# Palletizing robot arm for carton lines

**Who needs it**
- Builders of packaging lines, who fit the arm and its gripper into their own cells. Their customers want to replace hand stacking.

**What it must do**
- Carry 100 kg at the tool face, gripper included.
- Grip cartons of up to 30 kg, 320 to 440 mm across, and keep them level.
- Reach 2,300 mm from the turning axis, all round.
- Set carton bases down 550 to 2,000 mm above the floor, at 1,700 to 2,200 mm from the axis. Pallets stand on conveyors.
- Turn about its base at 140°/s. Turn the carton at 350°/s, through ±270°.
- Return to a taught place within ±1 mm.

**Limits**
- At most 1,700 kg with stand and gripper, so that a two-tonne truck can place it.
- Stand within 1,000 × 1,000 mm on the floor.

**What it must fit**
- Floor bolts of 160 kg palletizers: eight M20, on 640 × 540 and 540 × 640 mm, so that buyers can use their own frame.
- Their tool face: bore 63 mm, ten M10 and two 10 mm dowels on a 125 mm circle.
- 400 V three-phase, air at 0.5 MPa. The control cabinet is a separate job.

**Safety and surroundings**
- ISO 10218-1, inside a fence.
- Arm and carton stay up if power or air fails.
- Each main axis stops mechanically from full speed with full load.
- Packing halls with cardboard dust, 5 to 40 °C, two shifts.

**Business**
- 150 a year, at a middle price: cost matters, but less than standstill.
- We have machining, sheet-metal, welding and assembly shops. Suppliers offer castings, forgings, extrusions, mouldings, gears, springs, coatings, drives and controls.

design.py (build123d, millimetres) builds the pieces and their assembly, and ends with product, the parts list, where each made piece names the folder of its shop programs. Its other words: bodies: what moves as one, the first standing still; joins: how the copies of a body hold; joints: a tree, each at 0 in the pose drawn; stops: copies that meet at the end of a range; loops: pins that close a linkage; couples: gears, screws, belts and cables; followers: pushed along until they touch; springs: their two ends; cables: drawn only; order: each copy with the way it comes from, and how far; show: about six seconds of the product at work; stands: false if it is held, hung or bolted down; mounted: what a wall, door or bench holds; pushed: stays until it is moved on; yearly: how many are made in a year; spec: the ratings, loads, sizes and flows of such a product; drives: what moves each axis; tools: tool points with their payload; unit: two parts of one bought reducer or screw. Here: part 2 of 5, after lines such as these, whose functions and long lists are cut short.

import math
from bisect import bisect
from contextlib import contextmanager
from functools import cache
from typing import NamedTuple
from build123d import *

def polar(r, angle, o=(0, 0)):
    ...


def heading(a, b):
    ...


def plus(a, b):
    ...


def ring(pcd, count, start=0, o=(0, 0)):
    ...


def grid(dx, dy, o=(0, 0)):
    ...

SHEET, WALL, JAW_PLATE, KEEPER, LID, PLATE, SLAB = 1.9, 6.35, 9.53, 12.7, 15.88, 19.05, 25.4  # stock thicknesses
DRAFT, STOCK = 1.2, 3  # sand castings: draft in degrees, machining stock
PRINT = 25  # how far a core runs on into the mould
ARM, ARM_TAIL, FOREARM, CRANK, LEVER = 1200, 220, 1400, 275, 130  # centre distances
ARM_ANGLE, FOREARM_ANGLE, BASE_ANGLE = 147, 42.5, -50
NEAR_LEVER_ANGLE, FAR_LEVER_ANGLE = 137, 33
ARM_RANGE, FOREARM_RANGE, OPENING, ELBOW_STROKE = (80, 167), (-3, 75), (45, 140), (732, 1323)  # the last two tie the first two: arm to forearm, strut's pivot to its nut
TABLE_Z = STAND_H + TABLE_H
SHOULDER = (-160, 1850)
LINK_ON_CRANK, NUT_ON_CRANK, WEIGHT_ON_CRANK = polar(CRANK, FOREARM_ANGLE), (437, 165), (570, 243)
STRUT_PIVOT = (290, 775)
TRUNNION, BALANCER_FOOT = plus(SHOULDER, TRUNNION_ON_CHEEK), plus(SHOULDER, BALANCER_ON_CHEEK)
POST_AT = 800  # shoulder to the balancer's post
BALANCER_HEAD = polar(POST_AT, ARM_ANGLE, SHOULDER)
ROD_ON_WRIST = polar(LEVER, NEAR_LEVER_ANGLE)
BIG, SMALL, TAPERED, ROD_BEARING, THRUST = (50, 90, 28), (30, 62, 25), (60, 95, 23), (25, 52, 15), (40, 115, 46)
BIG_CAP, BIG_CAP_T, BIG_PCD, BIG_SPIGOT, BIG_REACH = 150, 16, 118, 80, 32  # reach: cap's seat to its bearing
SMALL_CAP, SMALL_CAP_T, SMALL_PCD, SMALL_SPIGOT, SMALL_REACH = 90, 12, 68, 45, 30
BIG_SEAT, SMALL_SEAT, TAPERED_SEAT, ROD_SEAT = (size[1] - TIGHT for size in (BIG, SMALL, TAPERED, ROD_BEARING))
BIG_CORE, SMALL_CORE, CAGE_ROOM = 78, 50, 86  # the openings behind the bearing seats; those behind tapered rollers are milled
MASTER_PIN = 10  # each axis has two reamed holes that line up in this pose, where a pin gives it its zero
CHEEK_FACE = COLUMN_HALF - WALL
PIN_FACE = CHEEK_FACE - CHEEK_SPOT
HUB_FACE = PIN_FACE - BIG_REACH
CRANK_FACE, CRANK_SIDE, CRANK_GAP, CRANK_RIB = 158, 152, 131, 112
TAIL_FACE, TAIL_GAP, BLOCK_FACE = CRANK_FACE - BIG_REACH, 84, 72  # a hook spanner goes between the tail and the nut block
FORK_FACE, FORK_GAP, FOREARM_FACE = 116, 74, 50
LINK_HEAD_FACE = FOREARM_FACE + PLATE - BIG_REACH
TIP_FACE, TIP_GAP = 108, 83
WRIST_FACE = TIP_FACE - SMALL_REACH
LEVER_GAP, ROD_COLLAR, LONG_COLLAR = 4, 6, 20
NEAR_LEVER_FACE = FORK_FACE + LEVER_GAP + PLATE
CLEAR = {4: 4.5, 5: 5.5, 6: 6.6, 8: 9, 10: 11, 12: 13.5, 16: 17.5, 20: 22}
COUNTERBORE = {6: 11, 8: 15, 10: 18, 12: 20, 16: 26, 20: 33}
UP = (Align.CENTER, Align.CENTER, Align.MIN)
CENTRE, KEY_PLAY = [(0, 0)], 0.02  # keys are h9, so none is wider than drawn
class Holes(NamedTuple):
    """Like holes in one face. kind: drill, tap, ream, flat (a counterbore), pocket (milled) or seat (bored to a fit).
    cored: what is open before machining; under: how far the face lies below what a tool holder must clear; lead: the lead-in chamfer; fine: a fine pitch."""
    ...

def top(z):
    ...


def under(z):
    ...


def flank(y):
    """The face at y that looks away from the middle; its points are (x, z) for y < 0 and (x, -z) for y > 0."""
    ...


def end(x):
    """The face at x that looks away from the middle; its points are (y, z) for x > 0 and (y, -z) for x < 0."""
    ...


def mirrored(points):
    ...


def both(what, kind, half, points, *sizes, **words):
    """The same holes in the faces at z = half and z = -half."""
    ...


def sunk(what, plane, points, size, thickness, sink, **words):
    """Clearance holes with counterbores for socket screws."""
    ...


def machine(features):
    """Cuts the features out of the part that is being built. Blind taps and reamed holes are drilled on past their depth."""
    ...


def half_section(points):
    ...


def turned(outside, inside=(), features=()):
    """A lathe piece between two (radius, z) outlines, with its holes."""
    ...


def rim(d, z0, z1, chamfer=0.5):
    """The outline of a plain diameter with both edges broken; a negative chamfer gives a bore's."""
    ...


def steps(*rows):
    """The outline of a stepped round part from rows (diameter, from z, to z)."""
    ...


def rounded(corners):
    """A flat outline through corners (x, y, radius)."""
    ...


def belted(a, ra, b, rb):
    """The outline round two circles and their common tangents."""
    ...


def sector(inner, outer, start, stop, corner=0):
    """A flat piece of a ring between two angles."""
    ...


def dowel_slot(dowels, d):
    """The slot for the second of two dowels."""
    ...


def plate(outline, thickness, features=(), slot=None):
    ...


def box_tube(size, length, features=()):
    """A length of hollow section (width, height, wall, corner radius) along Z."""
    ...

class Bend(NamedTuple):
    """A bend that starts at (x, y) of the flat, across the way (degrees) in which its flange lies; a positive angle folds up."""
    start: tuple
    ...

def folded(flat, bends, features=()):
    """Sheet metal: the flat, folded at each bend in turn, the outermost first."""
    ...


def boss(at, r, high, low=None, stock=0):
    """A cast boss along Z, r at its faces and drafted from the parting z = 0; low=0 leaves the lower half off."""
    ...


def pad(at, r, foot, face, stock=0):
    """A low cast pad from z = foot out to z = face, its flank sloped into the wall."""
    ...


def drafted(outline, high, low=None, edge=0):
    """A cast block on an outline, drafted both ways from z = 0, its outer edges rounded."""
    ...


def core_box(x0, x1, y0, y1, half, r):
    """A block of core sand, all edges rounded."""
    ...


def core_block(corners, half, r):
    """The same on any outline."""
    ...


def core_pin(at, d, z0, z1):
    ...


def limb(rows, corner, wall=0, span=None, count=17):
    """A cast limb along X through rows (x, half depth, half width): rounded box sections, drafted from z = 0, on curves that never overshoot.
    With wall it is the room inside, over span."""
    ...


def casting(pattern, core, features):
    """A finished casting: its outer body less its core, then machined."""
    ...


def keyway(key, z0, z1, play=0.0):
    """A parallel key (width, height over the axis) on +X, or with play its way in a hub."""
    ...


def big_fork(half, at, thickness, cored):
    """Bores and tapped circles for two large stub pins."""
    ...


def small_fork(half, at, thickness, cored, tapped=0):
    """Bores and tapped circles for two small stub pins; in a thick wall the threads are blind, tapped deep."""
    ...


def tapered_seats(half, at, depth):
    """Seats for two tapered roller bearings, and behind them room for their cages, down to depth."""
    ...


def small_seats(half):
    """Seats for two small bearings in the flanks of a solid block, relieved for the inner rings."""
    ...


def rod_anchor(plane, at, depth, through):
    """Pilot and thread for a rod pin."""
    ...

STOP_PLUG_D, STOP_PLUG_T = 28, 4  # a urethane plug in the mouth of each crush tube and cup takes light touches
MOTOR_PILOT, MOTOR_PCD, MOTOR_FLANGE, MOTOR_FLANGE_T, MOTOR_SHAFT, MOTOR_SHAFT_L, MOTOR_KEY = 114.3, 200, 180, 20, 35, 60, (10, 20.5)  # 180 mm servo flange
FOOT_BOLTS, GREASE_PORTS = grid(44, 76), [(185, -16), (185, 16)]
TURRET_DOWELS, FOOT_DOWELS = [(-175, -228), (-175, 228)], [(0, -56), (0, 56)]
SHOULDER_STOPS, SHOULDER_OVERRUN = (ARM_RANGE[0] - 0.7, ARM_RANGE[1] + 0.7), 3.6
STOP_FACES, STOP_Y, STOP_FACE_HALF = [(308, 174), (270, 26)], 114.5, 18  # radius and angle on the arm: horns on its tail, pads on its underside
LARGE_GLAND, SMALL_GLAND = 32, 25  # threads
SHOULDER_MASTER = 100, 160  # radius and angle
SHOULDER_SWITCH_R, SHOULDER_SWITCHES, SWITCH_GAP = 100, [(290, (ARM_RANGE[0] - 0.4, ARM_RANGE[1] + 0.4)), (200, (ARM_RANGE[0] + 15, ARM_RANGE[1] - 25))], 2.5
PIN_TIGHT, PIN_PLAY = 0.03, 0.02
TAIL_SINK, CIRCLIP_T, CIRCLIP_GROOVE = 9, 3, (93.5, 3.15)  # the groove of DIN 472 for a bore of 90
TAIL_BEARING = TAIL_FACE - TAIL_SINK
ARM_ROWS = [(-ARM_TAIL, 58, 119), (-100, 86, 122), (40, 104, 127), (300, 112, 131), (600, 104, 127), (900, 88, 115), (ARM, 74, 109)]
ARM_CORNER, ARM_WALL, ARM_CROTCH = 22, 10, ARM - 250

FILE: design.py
TAIL_BOSS, HUB_BOSS, FORK_BOSS, POST_PAD = 70, 66, 80, 125
ARM_WINDOW = (44, 560, 103)  # the belt case nests in the underside: from, to, half width
# two walls run round that nest from the window's ends to the arm's back, and keep the box shut against the swing's twist; a hole in each joins the core
NEST_FLOOR, NEST_FILLET, NEST_HOLE = 66, 5, 80
NEST_SLOPES = [(178, NEST_FLOOR, 40), (290, -125, 0)], [(395, -52, 30), (ARM_WINDOW[1], NEST_FLOOR, 14)]
ARM_NEST = rounded([(ARM_WINDOW[0], 140, 0), (ARM_WINDOW[0], NEST_FLOOR, 14), *NEST_SLOPES[0], (380, -125, 0), *NEST_SLOPES[1], (ARM_WINDOW[1], 140, 0)])
POST_FLANGE, POST_FLANGE_T, POST_PCD, POST_SEAT = 104, 14, 80, 40
ARM_GLAND_LOW, ARM_GLAND_HIGH = Plane((625, 102, 60), (1, 0, 0), (0, 1, 0)), Plane((895, 0, 116), (1, 0, 0), (0, 0, 1))
GLAND_SINK, TAIL_PCD = 3, 128
# a buffer in the fork meets the forearm when the elbow shuts and the tail plates when it opens, half a degree past either limit
ROLLER_AT, ROLLER_D, ROLLER_PIN, ROLLER_PIN_HALF = (ARM - 191, 11), 100, 40, 112
ELBOW_MASTER = polar(TAIL_PCD / 2, FOREARM_ANGLE + 90 - ARM_ANGLE, (ARM, 0))
CAM_T, CAM_SCREWS = 4.76, ring(112, 3, 45)
ARM_HOLES = [
    *both("shoulder bearing", "seat", HUB_FACE, CENTRE, BIG_SEAT, BIG[2], cored=BIG_CORE, lead=1),
    *both("crank bearing", "seat", TAIL_FACE, [(-ARM_TAIL, 0)], BIG_SEAT, TAIL_SINK + BIG[2], cored=BIG_CORE, lead=1),
    *tapered_seats(FORK_FACE, (ARM, 0), FORK_FACE - FORK_GAP),
    *both("buffer pin", "seat", ROLLER_PIN_HALF + 1, [ROLLER_AT], ROLLER_PIN, 17, True, lead=2),
    Holes("cam screws", "tap", under(-HUB_FACE), mirrored(CAM_SCREWS), 6, 13),
    Holes("elbow's mastering hole", "ream", under(-FORK_FACE), mirrored([ELBOW_MASTER]), MASTER_PIN, FORK_FACE - FORK_GAP, True),
    Holes("shoulder's mastering hole", "ream", under(-131), mirrored([polar(SHOULDER_MASTER[0], SHOULDER_MASTER[1] - ARM_ANGLE)]), MASTER_PIN, 15, True, under=HUB_FACE - 131),
    Holes("post pilot", "seat", top(POST_PAD), [(POST_AT, 0)], POST_SEAT, 6, lead=0.5), Holes("post screws", "tap", top(POST_PAD), ring(POST_PCD, 4, 45, (POST_AT, 0)), 10, 15),
    Holes("gland's spot face", "flat", ARM_GLAND_HIGH.offset(2), CENTRE, 45, GLAND_SINK + 2, under=12),
    *(Holes("gland", "tap", face, CENTRE, LARGE_GLAND, 16, True, under=12) for face in (ARM_GLAND_HIGH, ARM_GLAND_LOW))]
# holes for the mill's fixture
ARM_TOOLING = both("fixture screws", "drill", 131, [(x, y) for x in (130, 640, 1060) for y in (-36, 36)], 8, 40, True)


def stop_face(k):
    """The outer and the inner corner of a stop's face, which lies on a radius from the shoulder."""
    return [(*polar(STOP_FACES[k][0] + s * (STOP_FACE_HALF + 2), STOP_FACES[k][1]), 4) for s in (1, -1)]


def stop_lug(corners, half):
    """A cast lug across the arm, whose outline holds where it meets the cups."""
    return drafted(Face(rounded(corners).outer_wire().offset_2d((STOP_Y - STOP_PLUG_D / 2) * math.tan(math.radians(DRAFT)))), half)


@cache
def arm_body(stock=0):
    horn = stop_lug([*stop_face(0), (-ARM_TAIL, 24, 4), (-ARM_TAIL - 20, -58, 4), (-316, -16, 15)], TAIL_FACE + stock)
    stop_pad = stop_lug([*stop_face(1), (186, 84, 4), (340, 84, 4)], STOP_Y + STOP_FACE_HALF)
    with BuildPart() as body:
        add(limb(ARM_ROWS, ARM_CORNER))
        add(boss((-ARM_TAIL, 0), TAIL_BOSS, TAIL_FACE, stock=stock))
        add(boss((ARM, 0), FORK_BOSS, FORK_FACE, stock=stock))
        add([pad((0, 0), HUB_BOSS, s * 118, s * HUB_FACE, stock) for s in (1, -1)])
        add(pad((POST_AT, 0), POST_FLANGE / 2 + 2, 112, POST_PAD, stock))
        add([horn, stop_pad])
    return body.part


@cache
def arm_core():
    """The hollow with the nest's walls, the slots of tail and fork, and the bores."""
    with BuildPart() as core:
        add(limb(ARM_ROWS, ARM_CORNER, ARM_WALL, (-70, ARM_CROTCH - 14)))
        with BuildSketch():
            add(ARM_NEST)
            offset(amount=ARM_WALL)
            add(ARM_NEST, mode=Mode.SUBTRACT)
        extrude(amount=HUB_FACE, both=True, mode=Mode.SUBTRACT)
        fillet(core.edges(Select.NEW), NEST_FILLET)
        with Locations([Pos((a[0] + b[0]) / 2, (a[1] + b[1]) / 2) * Rot(0, 0, heading(a, b)) for a, b in NEST_SLOPES]):
            Cylinder(NEST_HOLE / 2, 3 * ARM_WALL, rotation=(90, 0, 0))
        add(pad((POST_AT, 0), POST_FLANGE / 2 - 2, 116, POST_PAD - 24), mode=Mode.SUBTRACT)
        add(core_box(-STOP_FACES[0][0] - STOP_FACE_HALF - PRINT, -86, -120, 120, TAIL_GAP, 12))
        add(core_box(-110, 0, 44, 125, 36, 10))  # the shoulder screw dips in here
        add(core_box(ARM_CROTCH, ARM + FORK_BOSS + PRINT, -115, 115, FORK_GAP, 16))
        add(core_box(*ARM_WINDOW[:2], NEST_FLOOR + ARM_WALL, 112 + PRINT, ARM_WINDOW[2], 14))
        add(Pos(0, 0, ARM_GLAND_LOW.origin.Z) * core_box(ARM_WINDOW[1] - 30, ARM_GLAND_LOW.origin.X + 24, ARM_GLAND_LOW.origin.Y - GLAND_SINK, 112 + PRINT - 4, 24, 4))  # a flat for the gland
        add(core_box(ARM_CROTCH + 20, ARM - FORK_BOSS + 4, -54, 54, 97, 12))  # lightens the fork's prongs
        add(Solid.make_cylinder(40, 60, Plane.YZ.offset(ARM_CROTCH - 40)))
        add([core_pin((x, 0), BIG_CORE, -face - PRINT, face + PRINT) for x, face in ((-ARM_TAIL, TAIL_FACE), (0, HUB_FACE), (ARM, FORK_FACE))])
    return core.part


def make_lower_arm():
    arm = casting(arm_body(), arm_core(), ARM_HOLES + ARM_TOOLING)
    with BuildPart() as piece:
        add(arm)
        with Locations([(-ARM_TAIL, 0, s * (TAIL_BEARING + CIRCLIP_GROOVE[1] / 2)) for s in (1, -1)]):
            Cylinder(CIRCLIP_GROOVE[0] / 2, CIRCLIP_GROOVE[1], mode=Mode.SUBTRACT)
    return piece.part


SHOULDER_CAM = Circle(HUB_BOSS) + [sector(HUB_BOSS - 5, SHOULDER_SWITCH_R + 10, a - last, a - first) for a, (first, last) in SHOULDER_SWITCHES] - Circle(BIG[1] / 2 + 2)
SHOULDER_CAM_HOLES = [Holes("screws", "drill", under(0), mirrored(CAM_SCREWS), CLEAR[6], CAM_T, True)]


def make_shoulder_cam():
    return plate(SHOULDER_CAM, CAM_T, SHOULDER_CAM_HOLES)


BUFFER_PIN = rim(ROLLER_PIN + PIN_TIGHT, -ROLLER_PIN_HALF, ROLLER_PIN_HALF, 1)


def make_buffer_pin():
    return turned(BUFFER_PIN)


POST_L = CHEEK_FACE - POST_PAD
POST_PILOT = (POST_SEAT - 0.05) / 2
POST = [(POST_PILOT - 0.5, -5), (POST_PILOT, -4.5), (POST_PILOT, 0), (POST_FLANGE / 2, 0), (POST_FLANGE / 2, POST_FLANGE_T - 1), (POST_FLANGE / 2 - 1, POST_FLANGE_T), (30, POST_FLANGE_T), (28, POST_FLANGE_T + 2), (22, POST_L - 1), (21, POST_L)]
POST_HOLES = [Holes("screws", "drill", top(POST_FLANGE_T), ring(POST_PCD, 4, 45), CLEAR[10], POST_FLANGE_T, True, under=POST_L - POST_FLANGE_T), *rod_anchor(top(POST_L), (0, 0), 26, False)]


def make_balancer_post():
    return turned(POST, features=POST_HOLES)


# ================================================================ crank: a U in plan, its back a wall that adds to the counterweight
CRANK_CORNERS = [(-20, -20, 15), (62, -45, 20), (160, 38, 40), (240, 32, 40), (295, 86, 40), (675, 84, 50), (768, 195, 60), (753, 346, 60), (666, 412, 60), (515, 412, 90), (370, 345, 200),
                 (255, 262, 150), (165, 250, 50), (100, 162, 200), (-20, 62, 15)]
CRANK_BOSS, NUT_BOSS, WEIGHT_PAD, WEIGHT_T, WEIGHT_DOWEL = 80, 47, 66, 36, (0, -38)
CRANK_ROOM = [(-120, -120, 0), (700, -120, 0), (690, 60, 0), (660, 116, 10), (735, 205, 30), (722, 330, 30), (655, 381, 30), (612, 381, 10), (612, 445, 0), (-120, 445, 0)]
CRANK_RIBS = [(120, -70, 0), (300, -70, 0), (300, 330, 0), (154, 330, 0), (100, 60, 60)]  # the walls are thicker between the pivot and the link's pin
CRANK_WINDOW = rounded([(342, 221, 18), (474, 221, 18), (487, 332, 18), (425, 336, 40), (352, 294, 18)])  # the elbow screw's tip shows through it
CRANK_HOLES = [*big_fork(CRANK_FACE, (0, 0), CRANK_FACE - CRANK_GAP, 70), *small_fork(CRANK_FACE, LINK_ON_CRANK, CRANK_FACE - CRANK_RIB, 0, 18),
               *small_fork(CRANK_FACE, NUT_ON_CRANK, CRANK_FACE - CRANK_GAP, 0),
               *both("weight screw", "tap", CRANK_FACE, [WEIGHT_ON_CRANK], 20, CRANK_FACE - CRANK_GAP, True), *both("weight dowel", "ream", CRANK_FACE, [plus(WEIGHT_ON_CRANK, WEIGHT_DOWEL)], 12, 14)]
CRANK_TOOLING = both("fixture screws, under the weights", "drill", CRANK_SIDE, [(520, 130), (640, 140), (520, 350), (590, 355)], 8, CRANK_SIDE - CRANK_GAP, True)
CRANK_PADS = [(LINK_ON_CRANK, NUT_BOSS), (NUT_ON_CRANK, NUT_BOSS), (WEIGHT_ON_CRANK, WEIGHT_PAD)]


@cache
def crank_body(stock=0):
    with BuildPart() as body:
        add(drafted(rounded(CRANK_CORNERS), CRANK_SIDE, edge=8))
        add(boss((0, 0), CRANK_BOSS, CRANK_FACE, stock=stock))
        add([pad(at, r, s * (CRANK_SIDE - 4), s * CRANK_FACE, stock) for at, r in CRANK_PADS for s in (1, -1)])
    return body.part


def crank_core():
    with BuildPart() as core:
        extrude(rounded(CRANK_ROOM), CRANK_GAP, both=True)
        for way in (1, -1):
            extrude(Pos(0, 0, way * CRANK_GAP) * (rounded(CRANK_RIBS) if way < 0 else -rounded(CRANK_RIBS)), CRANK_GAP - CRANK_RIB, taper=30, mode=Mode.SUBTRACT)
        extrude(CRANK_WINDOW, CRANK_FACE + PRINT, both=True)
        add(core_pin((0, 0), 70, -CRANK_FACE - PRINT, CRANK_FACE + PRINT))
    return core.part


def make_crank():
    return casting(crank_body(), crank_core(), CRANK_HOLES + CRANK_TOOLING)


WEIGHT_CORNERS = [(-80, -125, 25), (-52, -157, 25), (104, -157, 45), (196, -47, 55), (181, 102, 55), (95, 167, 55), (-40, 167, 40), (-80, 125, 40)]
WEIGHT_HOLES = [Holes("screw", "drill", top(WEIGHT_T / 2), CENTRE, CLEAR[20], WEIGHT_T, True), Holes("dowel", "drill", top(WEIGHT_T / 2), [WEIGHT_DOWEL], 12.2, WEIGHT_T, True)]


def weight_body():
    with BuildPart() as body:
        add(drafted(rounded(WEIGHT_CORNERS), WEIGHT_T / 2))
        faces = body.faces().sort_by(Axis.Z)
        chamfer(faces[0].edges() + faces[-1].edges(), 7)
    return body.part


def make_counterweight():
    with BuildPart() as piece:
        add(weight_body())
        machine(WEIGHT_HOLES)
    return piece.part


# ================================================================ forearm: X from the elbow to the wrist
FOREARM_ROWS = [(0, 74, 45), (280, 78, 48), (560, 73, 48), (860, 69, 48), (1010, 67, 50), (1230, 64, 102), (FOREARM, 57, 103)]
FOREARM_CORNER, FOREARM_WALL, FOREARM_CROTCH, ELBOW_BOSS, TIP_BOSS, TAIL_DOWELS = 18, 9, FOREARM - 178, 80, 62, ring(TAIL_PCD, 2)
FOREARM_HOLES = [*tapered_seats(FOREARM_FACE, (0, 0), FOREARM_FACE), *both("tail screws", "tap", FOREARM_FACE, ring(TAIL_PCD, 8, 22.5), 12, 22),
                 *both("tail dowels", "ream", FOREARM_FACE, TAIL_DOWELS, 12, 14), *small_fork(TIP_FACE, (FOREARM, 0), TIP_FACE - TIP_GAP, 0)]
# holes for the mill's fixture
FOREARM_TOOLING = both("fixture screws", "drill", 48, [(135, -30), (135, 30)], 8, 14, True) + both("fixture screws", "drill", 104, [(1270, -25), (1270, 25)], 8, 22, True)


@cache
def forearm_body(stock=0):
    with BuildPart() as body:
        add(limb(FOREARM_ROWS, FOREARM_CORNER, count=29))
        add(boss((0, 0), ELBOW_BOSS, FOREARM_FACE, stock=stock))
        add(boss((FOREARM, 0), TIP_BOSS, TIP_FACE, stock=stock))
    return body.part


@cache
def forearm_core():
    """The hollow, open to the elbow's bore and to the fork."""
    with BuildPart() as core:
        add(limb(FOREARM_ROWS, FOREARM_CORNER, FOREARM_WALL, (ELBOW_BOSS - 6, FOREARM_CROTCH - 14), 25))
        add(core_box(FOREARM_CROTCH, FOREARM + TIP_BOSS + PRINT, -90, 90, TIP_GAP, 20))
        add(Pos(FOREARM_CROTCH, 0) * core_box(-40, 30, -35, 35, 45, 14))
        add(Solid.make_cylinder(22, ELBOW_BOSS, Plane.YZ.offset(20)))
        add(core_pin((0, 0), BIG_CORE, -FOREARM_FACE - PRINT, FOREARM_FACE + PRINT))
    return core.part


def make_forearm():
    return casting(forearm_body(), forearm_core(), FOREARM_HOLES + FOREARM_TOOLING)


# the tail is two plates bolted to the elbow's hub, since the whole forearm is longer than the mill
TAIL_PLATE = belted((0, 0), ELBOW_BOSS, (-CRANK, 0), BIG_CAP / 2 + 3)
TAIL_SCREWS = sunk("screws", top(PLATE), ring(TAIL_PCD, 8, 22.5), 12, PLATE, 12)
TAIL_SLOT = dowel_slot(TAIL_DOWELS, 12)  # it points at the elbow, so both dowels bear the torque
TAIL_PLATE_HOLES = [*TAIL_SCREWS, Holes("spacer's way", "drill", top(PLATE), CENTRE, BIG_CORE, PLATE, True), Holes("dowel", "ream", top(PLATE), TAIL_DOWELS[:1], 12, PLATE, True),
                    Holes("mastering hole", "ream", top(PLATE), [(0, TAIL_PCD / 2)], MASTER_PIN, PLATE, True), *big_fork(PLATE, (-CRANK, 0), PLATE, 0)[::2]]


def make_tail_plate():
    return plate(TAIL_PLATE, PLATE, TAIL_PLATE_HOLES, TAIL_SLOT)


# ================================================================ upper link: its lower half is a fork, through which the tips of both screws pass
LINK_TUBE, LINK_HEAD_D, LINK_HEAD_HALF, LINK_FOOT_D, FOOT_EYE_D = (76.2, 76.2, 4.76, 9.5), 132, 46, 110, 84
LINK, LINK_HALF = ARM + ARM_TAIL, LINK_TUBE[1] / 2
LINK_TUBE_FROM, LINK_TUBE_TO, LINK_LAP = 640, LINK - 52, 150
LINK_COPES = [Holes("cope", "pocket", flank(s * LINK_HALF), [(0, s * (LINK_TUBE_FROM - LINK))], LINK_HEAD_D + 0.2, LINK_HALF, True, cored=LINK_HEAD_D - 56) for s in (1, -1)]
FORK_SIDE = [(-LINK_FOOT_D / 2, LINK_FOOT_D / 2, LINK_FOOT_D / 2 - 0.5), (25, LINK_FOOT_D / 2, 60), (80, LINK_HALF, 100), (LINK_TUBE_FROM, LINK_HALF, 200), (LINK_TUBE_FROM + LINK_LAP, 22, 15)]
LINK_FORK = rounded(FORK_SIDE + [(x, -y, r) for x, y, r in FORK_SIDE[::-1]])
LINK_FORK_HOLES = [Holes("eye", "drill", top(PLATE), CENTRE, FOOT_EYE_D + 0.4, PLATE, True)]


def eye_seat(seat, mouth, floor, core):
    """The inside of an eye from its mouth down to the shoulder behind its bearing."""
    return [(core / 2, floor), (seat / 2, floor), (seat / 2, mouth - 1), (seat / 2 + 1, mouth)]


HEAD_SEAT = eye_seat(BIG_SEAT, LINK_HEAD_HALF, LINK_HEAD_FACE - BIG[2], BIG_CORE)
LINK_HEAD_EYE = rim(LINK_HEAD_D, -LINK_HEAD_HALF, LINK_HEAD_HALF, 2), [(r, -z) for r, z in HEAD_SEAT[::-1]] + HEAD_SEAT
LINK_FOOT_EYE = rim(FOOT_EYE_D, LINK_HALF, BLOCK_FACE, 1), [(27.5, LINK_HALF), (27, LINK_HALF + 0.5), *eye_seat(SMALL_SEAT, BLOCK_FACE, BLOCK_FACE - SMALL[2], 54)]


def make_link_tube():
    return box_tube(LINK_TUBE, LINK_TUBE_TO - LINK_TUBE_FROM, LINK_COPES)


def make_link_fork():
    return plate(LINK_FORK, PLATE, LINK_FORK_HOLES)


def make_link_head_eye():
    return turned(*LINK_HEAD_EYE)


def make_link_foot_eye():
    return turned(*LINK_FOOT_EYE)


# ================================================================ levelling: elbow shaft, levers and rods
SHAFT_NEAR, SHAFT_FAR, LEVER_KEY, KEY_H, KEY_L = NEAR_LEVER_FACE - 0.5, CHEEK_FACE - 0.5, (18, 34), 11, 18  # DIN 6885 key 18 x 11
KEY_SKEW = (NEAR_LEVER_ANGLE - FAR_LEVER_ANGLE - 90) / 2  # one lever serves both ends, with the shaft's keyseats square to each other
ELBOW_SHAFT = rim(TAPERED[0] - 0.02, -SHAFT_FAR, SHAFT_NEAR, 1)
SHAFT_TAPS = [Holes("end screw", "tap", face, CENTRE, 12, 24) for face in (top(SHAFT_NEAR), under(-SHAFT_FAR))]
KEYSEATS = [Plane((LEVER_KEY[1] - KEY_H, 0, SHAFT_NEAR), (0, 0, 1), (1, 0, 0)), Plane((0, KEY_H - LEVER_KEY[1], -SHAFT_FAR), (0, 0, -1), (0, -1, 0))]
KEYSEAT = RectangleRounded(2 * KEY_L + 12, LEVER_KEY[0] + 0.02, 5.5)
SPACER_D = 67  # the end caps clamp all inner rings and spacers solid; the centre and inner spacers are matched to preload the bearings
SPACERS = {name: (rim(SPACER_D, 0, length), rim(TAPERED[0] + 0.1, 0, length, -0.5)) for name, length in
           (("inner", FORK_FACE - TAPERED[2] - FOREARM_FACE), ("near", LEVER_GAP), ("far", CHEEK_FACE - PLATE - FORK_FACE))}
CENTRE_HALF, CENTRE_COLLAR = FOREARM_FACE - TAPERED[2], CAGE_ROOM - 0.6  # its collar keeps the centre spacer on the axis until the shaft comes
CENTRE_SPACER = steps((SPACER_D, -CENTRE_HALF, -8), (CENTRE_COLLAR, -8, 8), (SPACER_D, 8, CENTRE_HALF)), rim(TAPERED[0] + 0.1, -CENTRE_HALF, CENTRE_HALF, -1)
# the lever's hub is slit and clamped on the shaft, which carries the wrist's moment; the key sets its angle
LEVER_TIP, LEVER_HUB, LEVER_LUG, LEVER_SLIT, LEVER_CLAMPS = polar(LEVER, KEY_SKEW), 48, (74, 34), 6.35, (-45, -63)
LEVER_PLATE = belted((0, 0), LEVER_HUB, LEVER_TIP, 27) + rounded([(-LEVER_LUG[0], -LEVER_LUG[1], 2), (0, -LEVER_LUG[1], 0), (0, LEVER_LUG[1], 0), (-LEVER_LUG[0], LEVER_LUG[1], 2)])
LEVER_SCREWS = Holes("clamp screws", "drill", flank(LEVER_LUG[1]), [(x, -PLATE / 2) for x in LEVER_CLAMPS], CLEAR[10], LEVER_LUG[1] - LEVER_SLIT / 2, True)
LEVER_HOLES = [Holes("shaft bore", "seat", top(PLATE), CENTRE, TAPERED[0], PLATE, True, lead=0.5), *rod_anchor(top(PLATE), LEVER_TIP, PLATE, True),
               LEVER_SCREWS, LEVER_SCREWS._replace(kind="tap", plane=flank(-LEVER_LUG[1]), points=mirrored(LEVER_SCREWS.points), d=10)]
ROD_TUBE, EYE_R, EYE_NECK, TANG, TANG_L = (38.1, 25.4, 3, 3.5), 35, 60, 31, 12
ROD_EYE = rounded([(-EYE_R, -EYE_R, EYE_R - 0.5), (26, -EYE_R, 30), (46, -19, 15), (EYE_NECK, -19, 0), (EYE_NECK, -TANG / 2, 0), (EYE_NECK + TANG_L, -TANG / 2, 0),
                   (EYE_NECK + TANG_L, TANG / 2, 0), (EYE_NECK, TANG / 2, 0), (EYE_NECK, 19, 0), (46, 19, 15), (26, EYE_R, 30), (-EYE_R, EYE_R, EYE_R - 0.5)])
EYE_HOLES = [Holes("pin's way", "drill", under(0), CENTRE, 44, PLATE, True), Holes("bearing seat", "seat", under(0), CENTRE, ROD_SEAT, ROD_BEARING[2], cored=44, lead=0.5)]


def rod_vent(length):
    return [Holes("vent", "drill", end(-ROD_TUBE[0] / 2), [(0, -length / 2)], 4, ROD_TUBE[2], True)]


def make_elbow_shaft():
    with BuildPart() as piece:
        add(turned(ELBOW_SHAFT, features=SHAFT_TAPS))
        for floor in KEYSEATS:
            extrude(floor * KEYSEAT, KEY_H, mode=Mode.SUBTRACT)
    return piece.part


def make_centre_spacer():
    return turned(*CENTRE_SPACER)


def make_inner_spacer():
    return turned(*SPACERS["inner"])


def make_near_spacer():
    return turned(*SPACERS["near"])


def make_far_spacer():
    return turned(*SPACERS["far"])


def make_level_lever():
    with BuildPart() as piece:
        extrude(LEVER_PLATE, PLATE)
        machine(LEVER_HOLES)
        add(keyway(LEVER_KEY, 0, PLATE, KEY_PLAY), mode=Mode.SUBTRACT)
        Box(LEVER_LUG[0], LEVER_SLIT, PLATE, align=(Align.MAX, Align.CENTER, Align.MIN), mode=Mode.SUBTRACT)
    return piece.part


def make_rod_eye():
    return plate(ROD_EYE, PLATE, EYE_HOLES)


def make_arm_rod():
    return box_tube(ROD_TUBE, ARM - 2 * EYE_NECK, rod_vent(ARM - 2 * EYE_NECK))


def make_wrist_rod():
    return box_tube(ROD_TUBE, FOREARM - 2 * EYE_NECK, rod_vent(FOREARM - 2 * EYE_NECK))


# ================================================================ screw drives: pieces lie with Z along the screw and Y across the arm's plane
# the elbow's steep lead keeps its screw under the strut's first bending mode: 1840 rpm against 2650 at a stroke of 800, 1610 against 2130 as drawn;
# the controller holds it to 80 % of that mode when both arm axes move and beyond a stroke of 1200
SCREW_D, SHOULDER_LEAD, ELBOW_LEAD, JOURNAL, JOURNAL_KEY, LOCKNUT_L, SCREW_END = 50, 16, 36, 30, (8, 18), 22, 120
NUT_D, NUT_FLANGE, NUT_FLANGE_T, NUT_PCD = 75, 110, 18, 93  # flanged ball nut
BLOCK, BLOCK_L, THRUST_PCD, THRUST_SINK, THRUST_WALL = 120.65, 94, 94, 8, 18
THRUST_SCREWS, THRUST_CORE, LOCKNUT_WAY = ring(THRUST_PCD, 12, 15), 56, 64
# the elbow's nut ends its travel on a buffer, a steel sleeve that folds and is then renewed: one stands on the thrust collar, the other under the cap at the screw's tip
# each folds at some 37 kN over about 38 mm, 1.4 kJ; the elbow at top speed with the rated load has 1.3 kJ
BUFFER_D, BUFFER_L, COLLAR_T, CAP_SPIGOT, CAP_T, CAP_FLOOR = 66, 55, 6, 15, 10, 9
BUFFER_WALL, BUFFER_FOOT, BUFFER_LIP, BUFFER_GAP, BUFFER_TIGHT = 1.5, 3, 6, 2, 0.16  # the lip tapers to half the wall, so that the first fold starts there; the soft foot stretches onto its seat
SCREW_BUFFER = (rim(BUFFER_D, 0, BUFFER_L)[:2] + [(BUFFER_D / 2, BUFFER_L)],
                [*rim(SCREW_D - BUFFER_TIGHT, 0, BUFFER_FOOT, -0.3), *steps((BUFFER_D - 2 * BUFFER_WALL, BUFFER_FOOT, BUFFER_L - BUFFER_LIP)), ((BUFFER_D - BUFFER_WALL) / 2, BUFFER_L)])
TIP_ROOM = BLOCK_L / 2 + NUT_FLANGE_T + BUFFER_L - CAP_SPIGOT  # from a nut that touches the buffer to the screw's tip
THRUST_COLLAR = steps((56, 0, 2), (BUFFER_D, 2, COLLAR_T)), rim(THRUST[0] + 0.05, 0, COLLAR_T, -0.5)
SCREW_CAP = (steps((SCREW_D, 0, CAP_SPIGOT), (BUFFER_D, CAP_SPIGOT, CAP_SPIGOT + CAP_T - 1)) + [(BUFFER_D / 2 - 1, CAP_SPIGOT + CAP_T)],
             [*rim(CLEAR[16], 0, CAP_FLOOR, -0.5)[:2], (CLEAR[16] / 2, CAP_FLOOR), *steps((COUNTERBORE[16], CAP_FLOOR, CAP_SPIGOT + CAP_T))])
BLOCK_HOLES = [*(h._replace(lead=0) for h in both("nut bore, roughed", "pocket", BLOCK_L / 2, CENTRE, NUT_D - 0.5, BLOCK_L / 2 + 0.5)), *small_seats(BLOCK_FACE),
               Holes("nut bore", "seat", top(BLOCK_L / 2), CENTRE, NUT_D, BLOCK_L, True, cored=NUT_D - 0.5, lead=1), Holes("nut screws", "tap", top(BLOCK_L / 2), ring(NUT_PCD, 6), 10, 20)]


def make_nut_block():
    with BuildPart() as piece:
        Box(BLOCK, 2 * BLOCK_FACE, BLOCK_L)
        machine(BLOCK_HOLES)
    return piece.part


def make_thrust_collar():
    return turned(*THRUST_COLLAR)


def make_screw_buffer():
    return turned(*SCREW_BUFFER)


def make_screw_cap():
    return turned(*SCREW_CAP)

def thrust_seat(z, sink):
    return [Holes("thrust bearing", "seat", top(z), CENTRE, THRUST[1] + 0.03, sink, cored=THRUST_CORE, lead=0.5),
            Holes("locknut's way", "pocket", top(z - sink), CENTRE, LOCKNUT_WAY, THRUST_WALL, True, cored=THRUST_CORE, under=sink),
            Holes("bearing screws", "tap", top(z - sink), THRUST_SCREWS, 8, THRUST_WALL, True, under=sink)]


# elbow drive: motor, coupling and screw in line, on two legs
STRUT_MOTOR, HOUSING_H, HOUSING_HALF, HOUSING_BACK, STRUT_TIP = 440, 144, 105, -92, ELBOW_STROKE[1] + BUFFER_GAP + TIP_ROOM  # the screw ends just over the crank
STRUT_BEARING = HOUSING_H - THRUST_SINK + THRUST[2]  # motor face to the screw's collar
LEG_SCREWS, LEG_DOWELS, GUARD_SCREWS, HUB_SCREWS_Z = [(x, 20) for x in (-45, -15, 15, 45)], [(-68, 20), (68, 20)], grid(60, 70, (0, 80)), (38, 90)
HOUSING_HOLES = [*thrust_seat(HOUSING_H, THRUST_SINK), Holes("motor pilot", "pocket", under(0), CENTRE, MOTOR_PILOT + 0.1, 6, cored=100),
                 Holes("motor screws", "tap", under(0), ring(MOTOR_PCD, 4, 45), 12, 20),
                 Holes("leg screws", "tap", flank(-HOUSING_HALF), LEG_SCREWS, 10, 18), Holes("leg screws", "tap", flank(HOUSING_HALF), mirrored(LEG_SCREWS), 10, 18),
                 Holes("leg dowels", "ream", flank(-HOUSING_HALF), LEG_DOWELS, 12, 14), Holes("leg dowels", "ream", flank(HOUSING_HALF), mirrored(LEG_DOWELS), 12, 14),
                 Holes("guard screws", "tap", end(HOUSING_BACK), mirrored(GUARD_SCREWS), 6, 12),
                 Holes("ways to the coupling's set screws, under the guard", "drill", end(HOUSING_BACK), [(0, -z) for z in HUB_SCREWS_Z], 10, 28, True)]


def housing_body(stock=0):
    with BuildPart() as body:
        with BuildSketch():
            RectangleRounded(-2 * HOUSING_BACK + 11, 2 * HOUSING_HALF + 11, 24)
        extrude(amount=HOUSING_H + stock, taper=DRAFT)
        if stock:
            extrude(body.faces().sort_by(Axis.Z)[0], stock)
        else:
            with Locations((HOUSING_BACK + 150, 0)):
                Box(300, 2 * HOUSING_HALF, HOUSING_H, align=UP, mode=Mode.INTERSECT)
    return body.part


def housing_core():
    """The coupling's room."""
    with BuildPart() as core:
        add(Pos(0, 0, 75) * core_box(-74, 78, -88, 88, 43, 12))
        add([core_pin((0, 0), 100, -PRINT, 60), core_pin((0, 0), THRUST_CORE, 60, HOUSING_H + PRINT)])
    return core.part


def make_screw_housing():
    return casting(housing_body(), housing_core(), HOUSING_HOLES)


STRUT_LEG = rounded([(-50, -44, 42), (STRUT_MOTOR - 10, -92, 80), (STRUT_MOTOR + 42, -92, 10), (STRUT_MOTOR + 42, 92, 10), (STRUT_MOTOR - 10, 92, 80), (-50, 44, 42)])
STRUT_LEG_SCREWS = sunk("screws", top(PLATE), [(STRUT_MOTOR + z, x) for x, z in LEG_SCREWS], 10, PLATE, 10)
LEG_HOLE = 85, 0
STRUT_LEG_DOWELS = [(STRUT_MOTOR + z, x) for x, z in LEG_DOWELS]
STRUT_LEG_SLOT = dowel_slot(STRUT_LEG_DOWELS, 12)  # it lies across the leg, so both dowels bear the screw's thrust
STRUT_LEG_HOLES = [*STRUT_LEG_SCREWS, *small_fork(PLATE, (0, 0), PLATE, 0)[::2], Holes("dowel", "ream", top(PLATE), STRUT_LEG_DOWELS[:1], 12, PLATE, True),
                   Holes("hole for a sling's hook", "drill", top(PLATE), [LEG_HOLE], 14, PLATE, True)]
FOOT_FACE, FOOT_W, FOOT_TOP, FOOT_BOTTOM = HOUSING_HALF + PLATE - SMALL_REACH, 88.9, 42, TABLE_Z - STRUT_PIVOT[1]
FOOT_SCREWS = sunk("screws", top(FOOT_TOP), FOOT_BOLTS, 12, FOOT_TOP - FOOT_BOTTOM, 28)
FOOT_SLOT, FOOT_DOWEL_DEEP = Pos(0, 0, FOOT_BOTTOM) * dowel_slot(FOOT_DOWELS, 12), 17
STRUT_FOOT_HOLES = [*FOOT_SCREWS, *small_seats(FOOT_FACE), Holes("dowel", "ream", under(FOOT_BOTTOM), mirrored(FOOT_DOWELS[:1]), 12, FOOT_DOWEL_DEEP)]
GUARD_T, GUARD_HALF, GUARD_LIP, GUARD_L = 3.04, 55, 28, 600


def make_strut_leg():
    return plate(STRUT_LEG, PLATE, STRUT_LEG_HOLES, STRUT_LEG_SLOT)


def make_strut_foot():
    with BuildPart() as piece:
        with Locations((0, 0, FOOT_BOTTOM)):
            Box(FOOT_W, 2 * FOOT_FACE, FOOT_TOP - FOOT_BOTTOM, align=UP)
        machine(STRUT_FOOT_HOLES)
        extrude(FOOT_SLOT, FOOT_DOWEL_DEEP, dir=(0, 0, 1), mode=Mode.SUBTRACT)
    return piece.part


def guard_sheet():
    """Flat and bends of the grease guard behind the elbow screw; its lips begin above the housing."""
    r = 4
    lips = [Bend((s * (GUARD_HALF - r - GUARD_T), 0), 90 - 90 * s, -90, r, GUARD_T) for s in (1, -1)]
    narrow, wide = lips[0].start[0] - 2, lips[0].start[0] + lips[0].length() + GUARD_LIP - r - GUARD_T
    half = [(narrow, 25, 8), (narrow, HOUSING_H + 6, 0), (wide, HOUSING_H + 6, 6), (wide, GUARD_L, 6)]
    flat = rounded(half + [(-x, y, c) for x, y, c in half[::-1]]) - [Pos(p) * Circle(CLEAR[6] / 2) for p in GUARD_SCREWS]
    return flat, lips


def make_screw_guard():
    return folded(*guard_sheet())


# shoulder drive: the motor lies above the screw and drives it by two toothed belts, either of which holds the arm alone
BELT_PITCH, SMALL_TEETH, LARGE_TEETH, BELT_CENTRES, BELT_W, PULLEY_W, BELTS_AT = 8, 26, 56, 220.7, 20, 50, (3, 27)  # belts 776-8M
CASE_FRONT, CASE_BACK, CASE_HALF, CASE_SEAT = -56, 20, 95, 22
SHOULDER_TIP = math.ceil(math.dist(TRUNNION, polar(-ARM_TAIL, SHOULDER_STOPS[1] + SHOULDER_OVERRUN, SHOULDER))) + BLOCK_L / 2 + NUT_FLANGE_T
SHOULDER_BEARING, TRUNNION_FACE, BARREL = CASE_SEAT + THRUST[2], PIN_FACE - SMALL_REACH, 42
PULLEY_Z = SHOULDER_BEARING - SCREW_END
CASE_END = BELT_CENTRES + 114
LID_SCREWS = [(x, s * y) for x, y in ((-62, 68), (30, 86), (110, 86), (CASE_END - 9, 55)) for s in (-1, 1)]  # all clear of the motor
JACK_SCREWS, JACK_BLOCK, JACK_TIP = [(-86, -20), (-86, 20)], (22, 60), -72  # a screw in a block on the rim pushes the motor plate to tension the belts
BELT_WINDOW, BELT_COVER, GAUGE_AT, GAUGE_D = (135, 90), (158, 130), 165, 20  # a window shows the belts mesh; a tension gauge reads them through the side
WINDOW_AT = BELT_CENTRES - 18
BELT_COVER_SCREWS = grid(120, 110, (WINDOW_AT, 0))
GAUGE_HOLE = Holes("gauge hole", "drill", flank(-CASE_HALF), [(GAUGE_AT, PULLEY_Z + PULLEY_W / 2)], GAUGE_D, 26, True)
BELT_CASE_HOLES = [*thrust_seat(BARREL, BARREL - CASE_SEAT), Holes("lid screws", "tap", under(CASE_FRONT), LID_SCREWS + JACK_SCREWS, 8, 16),
                   Holes("cover screws", "tap", top(CASE_BACK), BELT_COVER_SCREWS, 6, 12, True, under=BARREL - CASE_BACK),
                   *(Holes("trunnion bearing", "seat", flank(y), CENTRE, SMALL_SEAT, SMALL[2], cored=SMALL_CORE, lead=0.5) for y in (TRUNNION_FACE, -TRUNNION_FACE)),
                   GAUGE_HOLE, Holes("way to the set screw", "drill", end(-CASE_HALF), [(0, -PULLEY_Z - PULLEY_W / 2)], 10, 20, True)]
CASE_VENTS = Holes("vents, which also take the fixture's screws", "drill", top(CASE_BACK), [(x, y) for x in (104, 292) for y in (-48, 48)], 8, 20, True)


def case_outline(half):
    far = CASE_END - CASE_HALF + half
    return rounded([(-half, -half, half - 15), (far, -half, half - 65), (far, half, half - 65), (-half, half, half - 15)])


def belt_case_body(stock=0):
    with BuildPart() as body:
        add(drafted(case_outline(CASE_HALF), CASE_BACK, stock - CASE_FRONT))
        fillet(body.faces().sort_by(Axis.Z)[-1].edges(), 8)
        add(pad((0, 0), 66, CASE_BACK - 2, BARREL))
        for way in (1, -1):  # trunnion barrels; their ends are faced
            tip = TRUNNION_FACE + stock
            barrel = Solid.revolve(half_section([(0, 68), (BARREL - 24, 68), (BARREL, 92), (BARREL, tip), *([(0, tip + 1.5)] if stock else [(0, tip)])]), 360, Axis.Z)
            add(barrel.rotate(Axis.X, 90 * way))
    return body.part


def belt_case_core():
    with BuildPart() as core:
        extrude(Pos(0, 0, CASE_FRONT - PRINT) * case_outline(CASE_HALF - 17), CASE_SEAT - THRUST_WALL - CASE_FRONT + PRINT)
        fillet(core.faces().sort_by(Axis.Z)[-1].edges(), 4)
        extrude(rounded([(90, -70, 10), (CASE_END - 25, -70, 10), (CASE_END - 25, 70, 10), (90, 70, 10)]), CASE_BACK - 12)
        fillet(core.faces().sort_by(Axis.Z)[-1].edges(), 3)
        add(core_pin((0, 0), THRUST_CORE, -10, BARREL + PRINT))
        with BuildSketch():
            with Locations((WINDOW_AT, 0)):
                RectangleRounded(*BELT_WINDOW, 15)
        extrude(amount=CASE_BACK + PRINT)
        add([Solid.make_cylinder(SMALL_CORE / 2, TRUNNION_FACE + PRINT - 100, flank(s * 100)) for s in (1, -1)])
    return core.part


def make_belt_case():
    return casting(belt_case_body(), belt_case_core(), [*BELT_CASE_HOLES, CASE_VENTS])


MOTOR_PLATE = case_outline(CASE_HALF + 3) - Pos(JACK_TIP - 20, 0) * RectangleRounded(40, JACK_BLOCK[1] + 8, 3)
MOTOR_PLATE_SCREWS = Holes("screws", "drill", top(LID), LID_SCREWS, 13, LID, True)  # the plate slides 2.5 either way to tension the belt
MOTOR_PLATE_HOLES = [MOTOR_PLATE_SCREWS, Holes("motor pilot", "seat", top(LID), [(BELT_CENTRES, 0)], MOTOR_PILOT + 0.1, LID, True, lead=1),
                     Holes("motor screws", "tap", top(LID), ring(MOTOR_PCD, 4, 45, (BELT_CENTRES, 0)), 12, LID, True)]
JACK_AT = JACK_SCREWS[0][0] - 1
JACK_OUTLINE = Pos(JACK_AT, 0) * RectangleRounded(*JACK_BLOCK, 3)
JACK_HOLES = [Holes("screws", "drill", top(LID), JACK_SCREWS, CLEAR[8], LID, True), Holes("jack screw", "tap", end(JACK_AT - JACK_BLOCK[0] / 2), [(0, -LID / 2)], 8, JACK_BLOCK[0], True)]
BELT_COVER_PLATE = Pos(WINDOW_AT, 0) * RectangleRounded(*BELT_COVER, 10)
BELT_COVER_HOLES = [Holes("screws", "drill", top(SHEET), BELT_COVER_SCREWS, CLEAR[6], SHEET, True)]


def make_motor_plate():
    return plate(MOTOR_PLATE, LID, MOTOR_PLATE_HOLES)


def make_jack_block():
    return plate(JACK_OUTLINE, LID, JACK_HOLES)


def make_belt_cover():
    return plate(BELT_COVER_PLATE, SHEET, BELT_COVER_HOLES)


# ================================================================ twin spring balancer
BALANCER = math.dist(BALANCER_FOOT, BALANCER_HEAD)
CAN, CAN_WALL, CAN_L, CAN_AT, CAN_SINK, TIE_AT = 101.6, 3, 425, 56, 3, 42  # the cans are seamless drawn tube
SPRING_ROD, BUSH_D, YOKE_FROM, YOKE_TO, PISTON_AT, PISTON_T = 19.05, 25, 48, 85, 553, 12
CAN_END = BALANCER - EYE_NECK - LID + CAN_SINK
SPRING_SEAT = CAN_END - CAN_L
# two long, soft springs of opposite hand nest in each can, as wire, outside diameter and coils: 9.2 and 5.4 N/mm, 2.2 to 4.2 kN a can;
# over the arm's whole range they work between 340 and 650 MPa
OUTER_SPRING, INNER_SPRING, SPRING_FREE, SPRING_L = (10, 92, 20), (7.5, 68, 27), 555, PISTON_AT - SPRING_SEAT
CANS, TIES = [(-CAN_AT, 0), (CAN_AT, 0)], [(0, -TIE_AT), (0, TIE_AT)]
CAN_PLATE = SlotCenterToCenter(2 * CAN_AT, CAN + 10)
CAN_PLATE_HOLES = [Holes("tube seats", "pocket", top(LID), CANS, CAN + 0.4, CAN_SINK), Holes("tie rods", "drill", top(LID), TIES, CLEAR[10], LID, True)]
HEAD_PLATE = CAN_PLATE - Rectangle(TANG + 0.4, PLATE + 0.4)
HEAD_PLATE_HOLES = [*CAN_PLATE_HOLES, Holes("jack screws, which hold the springs while the balancer is off its pins", "tap", top(LID), CANS, 12, LID, True)]
GLAND_PLATE_HOLES = [*CAN_PLATE_HOLES, Holes("bushes", "ream", top(LID), CANS, BUSH_D, LID, True)]
YOKE = rounded([(-EYE_R, -EYE_R, EYE_R - 0.5), (YOKE_FROM, -EYE_R, 4), (YOKE_FROM, -CAN_AT - 18, 5), (YOKE_TO, -CAN_AT - 18, 5),
                (YOKE_TO, CAN_AT + 18, 5), (YOKE_FROM, CAN_AT + 18, 5), (YOKE_FROM, EYE_R, 4), (-EYE_R, EYE_R, EYE_R - 0.5)])
YOKE_SCREWS = Holes("rod screws", "drill", Plane((YOKE_FROM, 0, PLATE / 2), (0, 1, 0), (-1, 0, 0)), CANS, CLEAR[10], YOKE_TO - YOKE_FROM, True)
# a plastic cup, clamped between spring and piston, guides the piston in its can; its play covers the tube's tolerance
PISTON_D, PISTON_BOSS, PISTON_NOSE, PISTON_FLOOR, GUIDE_FLOOR, GUIDE_L, GUIDE_PLAY = 86, 51, 12, 2, 3, 11, 1  # the nose centres the inner spring
PISTON = ([(PISTON_BOSS / 2 - 2, -PISTON_NOSE), *steps((PISTON_BOSS, 2 - PISTON_NOSE, GUIDE_FLOOR)), *rim(PISTON_D, GUIDE_FLOOR, PISTON_T)],
          [*rim(CLEAR[10], -PISTON_NOSE, PISTON_FLOOR, -0.5)[:2], (CLEAR[10] / 2, PISTON_FLOOR), *steps((COUNTERBORE[10], PISTON_FLOOR, PISTON_T))])
GUIDE_RING = rim(CAN - 2 * CAN_WALL - GUIDE_PLAY, 0, GUIDE_L, 1), [(PISTON_BOSS / 2 + 1, 0), *steps((PISTON_BOSS + 1, 0.5, GUIDE_FLOOR), (PISTON_D + 0.2, GUIDE_FLOOR, GUIDE_L))]
SPRING_ROD_L = PISTON_AT - PISTON_NOSE - YOKE_TO
SPRING_ROD_HOLES = [Holes("end screws", "tap", face, CENTRE, 10, 22) for face in (top(SPRING_ROD_L), under(0))]


def make_spring_can():
    return turned([(CAN / 2, 0), (CAN / 2, CAN_L)], [(CAN / 2 - CAN_WALL, 0), (CAN / 2 - CAN_WALL, CAN_L)])


def make_head_plate():
    return plate(HEAD_PLATE, LID, HEAD_PLATE_HOLES)


def make_gland_plate():
    return plate(CAN_PLATE, LID, GLAND_PLATE_HOLES)


def make_balancer_yoke():
    return plate(YOKE, PLATE, [*EYE_HOLES, YOKE_SCREWS])


def make_spring_rod():
    return turned([(SPRING_ROD / 2, 0), (SPRING_ROD / 2, SPRING_ROD_L)], features=SPRING_ROD_HOLES)


def make_spring_piston():
    return turned(*PISTON)


def make_guide_ring():
    return turned(*GUIDE_RING)


def coil(wire, d, coils):
    return turned(steps((d, 0, SPRING_L)), steps((d - 2 * wire, 0, SPRING_L)))


def make_balancer_spring():
    return coil(*OUTER_SPRING)


def make_inner_spring():
    return coil(*INNER_SPRING)


# ================================================================ wrist: about its pivot, Y up, +Z the near side
WRIST_SIDE, WRIST_SKIRT, TOWER_TOP, WRIST_DECK, WRIST_BOTTOM, FLANGE_TOP, FLANGE_T = 72, 104, 143, -110, -150, -160, 22
TOOL_CASE, TOOL_PILOT, TOOL_PCD, TOOL_FLANGE_T, TOOL_OUTPUT, TOOL_OUTPUT_PCD, TOOL_MOTOR_Z, TOOL_REDUCTION = 159, 126, 144, 25, 118, 90, -45, 81  # cycloidal reducer, size 42
TOWER_X, TOWER_SCREWS, WRIST_FRONT, HOSE_GLAND_Z = -109, grid(74, 116), -162, -40
WRIST_CORNERS = [(WRIST_FRONT, -84, 10), (-126, -84, 4), (-126, -104, 0), (156, -104, 0), (156, 30, 20), (90, 66, 30), (-54, 66, 8), (-54, TOWER_TOP + 4.5, 4), (WRIST_FRONT, TOWER_TOP + 4.5, 4)]
WRIST_ROOM = [(-114, -90), (145, -90), (145, 23), (87, 55), (-114, 55)]  # it follows the sloped back at an even wall
WRIST_WINDOW, WRIST_WINDOW_AT = (74, 130), (-107, 10)  # in the far side: a hand reaches the motor's and the terminals' plugs
WRIST_COVER_SCREWS, BRACKET_SCREWS = grid(60, 150, WRIST_WINDOW_AT), [(-114, -28), (-114, -62)]
TORQUE_PIN_AT, TOOL_MASTER, SKIRT_PIN = -123, 153, 6  # pins in the skirt's rim: one holds the feed-through, the other gives the tool its zero
SKIRT_PINS, SKIRT_SPOT, SKIRT_PIN_DEEP = [(TORQUE_PIN_AT, 0), (TOOL_MASTER, 0)], 5, 14  # the rim is rounded, so their holes start on spot faces
SKIRT_SPOT_FACE = WRIST_BOTTOM - 2 + SKIRT_SPOT
WRIST_HOLES = [*both("wrist bearing", "seat", WRIST_FACE, CENTRE, SMALL_SEAT, SMALL[2], cored=SMALL_CORE, lead=0.5), *rod_anchor(top(NEAR_LEVER_FACE), ROD_ON_WRIST, 26, False),
               Holes("reducer seat", "pocket", flank(WRIST_DECK - 3), CENTRE, TOOL_CASE + 3, 3, cored=116, under=WRIST_DECK - 3 - WRIST_BOTTOM),
               Holes("reducer pilot", "pocket", flank(WRIST_DECK), CENTRE, TOOL_PILOT + 0.1, 8, cored=116, under=WRIST_DECK - WRIST_BOTTOM),
               Holes("reducer screws", "tap", flank(WRIST_DECK), ring(TOOL_PCD, 16, 11.25), 6, 12, under=WRIST_DECK - WRIST_BOTTOM),
               Holes("spot face", "pocket", flank(SKIRT_SPOT_FACE - SKIRT_SPOT), SKIRT_PINS, 20, SKIRT_SPOT),
               Holes("torque pin and mastering hole", "ream", flank(SKIRT_SPOT_FACE), SKIRT_PINS, SKIRT_PIN, SKIRT_PIN_DEEP, under=SKIRT_SPOT),
               Holes("cover screws", "tap", under(-WRIST_SIDE), mirrored(WRIST_COVER_SCREWS), 6, 10, True, under=WRIST_SKIRT - WRIST_SIDE),
               Holes("screws for a hose bracket", "tap", top(WRIST_SIDE), BRACKET_SCREWS, 6, 10, True, under=WRIST_SKIRT - WRIST_SIDE),
               Holes("lid screws", "tap", flank(TOWER_TOP), [plus(p, (TOWER_X, 0)) for p in TOWER_SCREWS], 6, 10),
               Holes("gland", "tap", end(WRIST_FRONT), [(HOSE_GLAND_Z, 0)], SMALL_GLAND, 14, True), Holes("gland's spot face", "flat", end(WRIST_FRONT - 2), [(HOSE_GLAND_Z, 0)], 38, 4)]


@cache
def wrist_body(stock=0):
    with BuildPart() as body:
        add(drafted(rounded(WRIST_CORNERS), WRIST_SIDE, edge=2.5))
        add(drafted(rounded([(-129, WRIST_BOTTOM - 2, 12), (159, WRIST_BOTTOM - 2, 12), (159, -90, 12), (-129, -90, 12)]), WRIST_SKIRT, edge=8))
        add([pad((0, 0), 42, s * (WRIST_SIDE - 4), s * WRIST_FACE, stock) for s in (1, -1)])
        add(Pos(ROD_ON_WRIST) * Solid.make_cone(30, 23 - 0.1 * stock, NEAR_LEVER_FACE + stock - 69, top(69)))
        if not stock:
            with Locations((TOWER_X, TOWER_TOP + 10)):
                Box(130, 20, 200, mode=Mode.SUBTRACT)
    return body.part


def wrist_core():
    """The well that the motor lifts out of, the terminal room in the tower and the reducer's skirt."""
    with BuildPart() as core:
        add([core_block(WRIST_ROOM, WRIST_SIDE - 10, 8), core_box(-150, -65, -72, TOWER_TOP - 16, WRIST_SIDE - 10, 8)])
        add([core_box(-136, -82, 100, TOWER_TOP + PRINT, 46, 8), core_box(-58, 47, 30, 66 + PRINT, 46, 6), core_box(-117, 147, WRIST_BOTTOM - PRINT, WRIST_DECK - 3, WRIST_SKIRT - 11, 6)])
        add(Solid.make_cylinder(60, 60, flank(-70)))
        add([pad((0, 0), 38, s * WRIST_SIDE, s * 47) for s in (1, -1)], mode=Mode.SUBTRACT)
        with BuildSketch(top(-WRIST_SIDE - PRINT)):
            with Locations(WRIST_WINDOW_AT):
                RectangleRounded(*WRIST_WINDOW, 12)
        extrude(amount=PRINT + 20)
        add(core_pin((0, 0), SMALL_CORE, -WRIST_FACE - PRINT, WRIST_FACE + PRINT))
    return core.part


def make_wrist_housing():
    return casting(wrist_body(), wrist_core(), WRIST_HOLES)


WRIST_LID, WRIST_LID_T = RectangleRounded(100, 136, 8), 4.76
WRIST_LID_HOLES = [Holes("screws", "drill", top(WRIST_LID_T), TOWER_SCREWS, CLEAR[6], WRIST_LID_T, True), Holes("gland", "tap", top(WRIST_LID_T), [(0, -20)], LARGE_GLAND, WRIST_LID_T, True),
                   Holes("terminal block screws", "drill", top(WRIST_LID_T), [(-12, 30), (12, 30)], CLEAR[4], WRIST_LID_T, True)]


def make_wrist_lid():
    return plate(WRIST_LID, WRIST_LID_T, WRIST_LID_HOLES)


WRIST_COVER = Pos(WRIST_WINDOW_AT) * RectangleRounded(96, 168, 8)
WRIST_COVER_HOLES = [Holes("screws", "drill", top(SHEET), WRIST_COVER_SCREWS, CLEAR[6], SHEET, True)]


def make_wrist_cover():
    return plate(WRIST_COVER, SHEET, WRIST_COVER_HOLES)


# tool flange of 160 kg palletizers: 160 outside, bore 63, ten M10 and two dowels on a 125 circle; z = 0 is its face
FLANGE_CIRCLE = ring(125, 12)
FLANGE_DOWELS, FLANGE_TAPS = FLANGE_CIRCLE[::6], [p for k, p in enumerate(FLANGE_CIRCLE) if k % 6]
TOOL_FLANGE = rim(160, 0, FLANGE_T, 1), rim(63.02, 0, FLANGE_T, -1)
FLANGE_SCREWS = sunk("reducer screws", under(0), ring(TOOL_OUTPUT_PCD, 6, 15), 10, FLANGE_T, 11)
FLANGE_HOLES = [*FLANGE_SCREWS, Holes("tool screws", "tap", under(0), FLANGE_TAPS, 10, FLANGE_T, True), Holes("dowels", "ream", under(0), FLANGE_DOWELS, 10, 8)]


def make_tool_flange():
    return turned(*TOOL_FLANGE, FLANGE_HOLES)


# ================================================================ hand: z = 0 on its frame, jaws close along X
HAND, BAR_T, BAR_H = (700, 420), 31.75, 57.15
RAIL, RAIL_AT, RAIL_PITCH, RUNNER, RUNNER_HOLES = (23, 22, 630), 175, 60, (48, 40, 84), 35  # profile rail 25 and its block: width, height, length
CYLINDER_AT, CYLINDER_L, CYLINDER_W, CYLINDER_BORE, JAW_CLOSE, JAW_OPEN = 110, 200, 77, 63, 45, 55  # air cylinder 63 x 100
ROD_DROP, CARRIAGE, CARRIAGE_AT, EAR_FROM = CYLINDER_W / 2, 57.15, 153, 149
JAW_H, PAD_H, PAD_T, HOSE_SLOT = 300, 200, 6, 93
REBATE, REBATE_HALF, JAW_RELEASE = 15, 93, 8  # the jaws lie in rebates, so that their pads stand 288 to 488 apart; each lets go by a short stroke
JAW_SEAT = CARRIAGE - REBATE
BAR_AT, BAR_L = (HAND[0] - BAR_T) / 2, HAND[1] - 10
BAR_SCREWS, CYLINDER_SCREWS, VALVE_AT, VALVE_SCREWS, SENSOR_AT = (-130, 0, 130), grid(160, 40), (255, 0), [(0, -45), (0, 45)], (-100, 0)
RAIL_SCREWS = [RAIL_PITCH * k for k in range(-5, 6)]
HAND_FRAME = RectangleRounded(*HAND, 10) - [Circle(31.5), *(Pos(p) * RectangleRounded(170, 90, 20) for p in grid(430, 210)), Pos(-225, 0) * RectangleRounded(150, 80, 20), Pos(HOSE_SLOT, 0) * RectangleRounded(20, 90, 9)]
FRAME_TO_FLANGE = Holes("flange screws", "drill", under(0), FLANGE_TAPS, CLEAR[10], LID, True)
FRAME_TO_BARS = Holes("end bar screws", "drill", top(LID), [(s * BAR_AT, y) for y in BAR_SCREWS for s in (1, -1)], CLEAR[8], LID, True)
FRAME_TO_RAILS = Holes("rail screws", "drill", top(LID), [(x, s * RAIL_AT) for s in (1, -1) for x in RAIL_SCREWS], CLEAR[6], LID, True)
FRAME_TO_CYLINDERS = Holes("cylinder screws", "drill", top(LID), [plus(p, (0, s * CYLINDER_AT)) for p in CYLINDER_SCREWS for s in (1, -1)], CLEAR[8], LID, True)
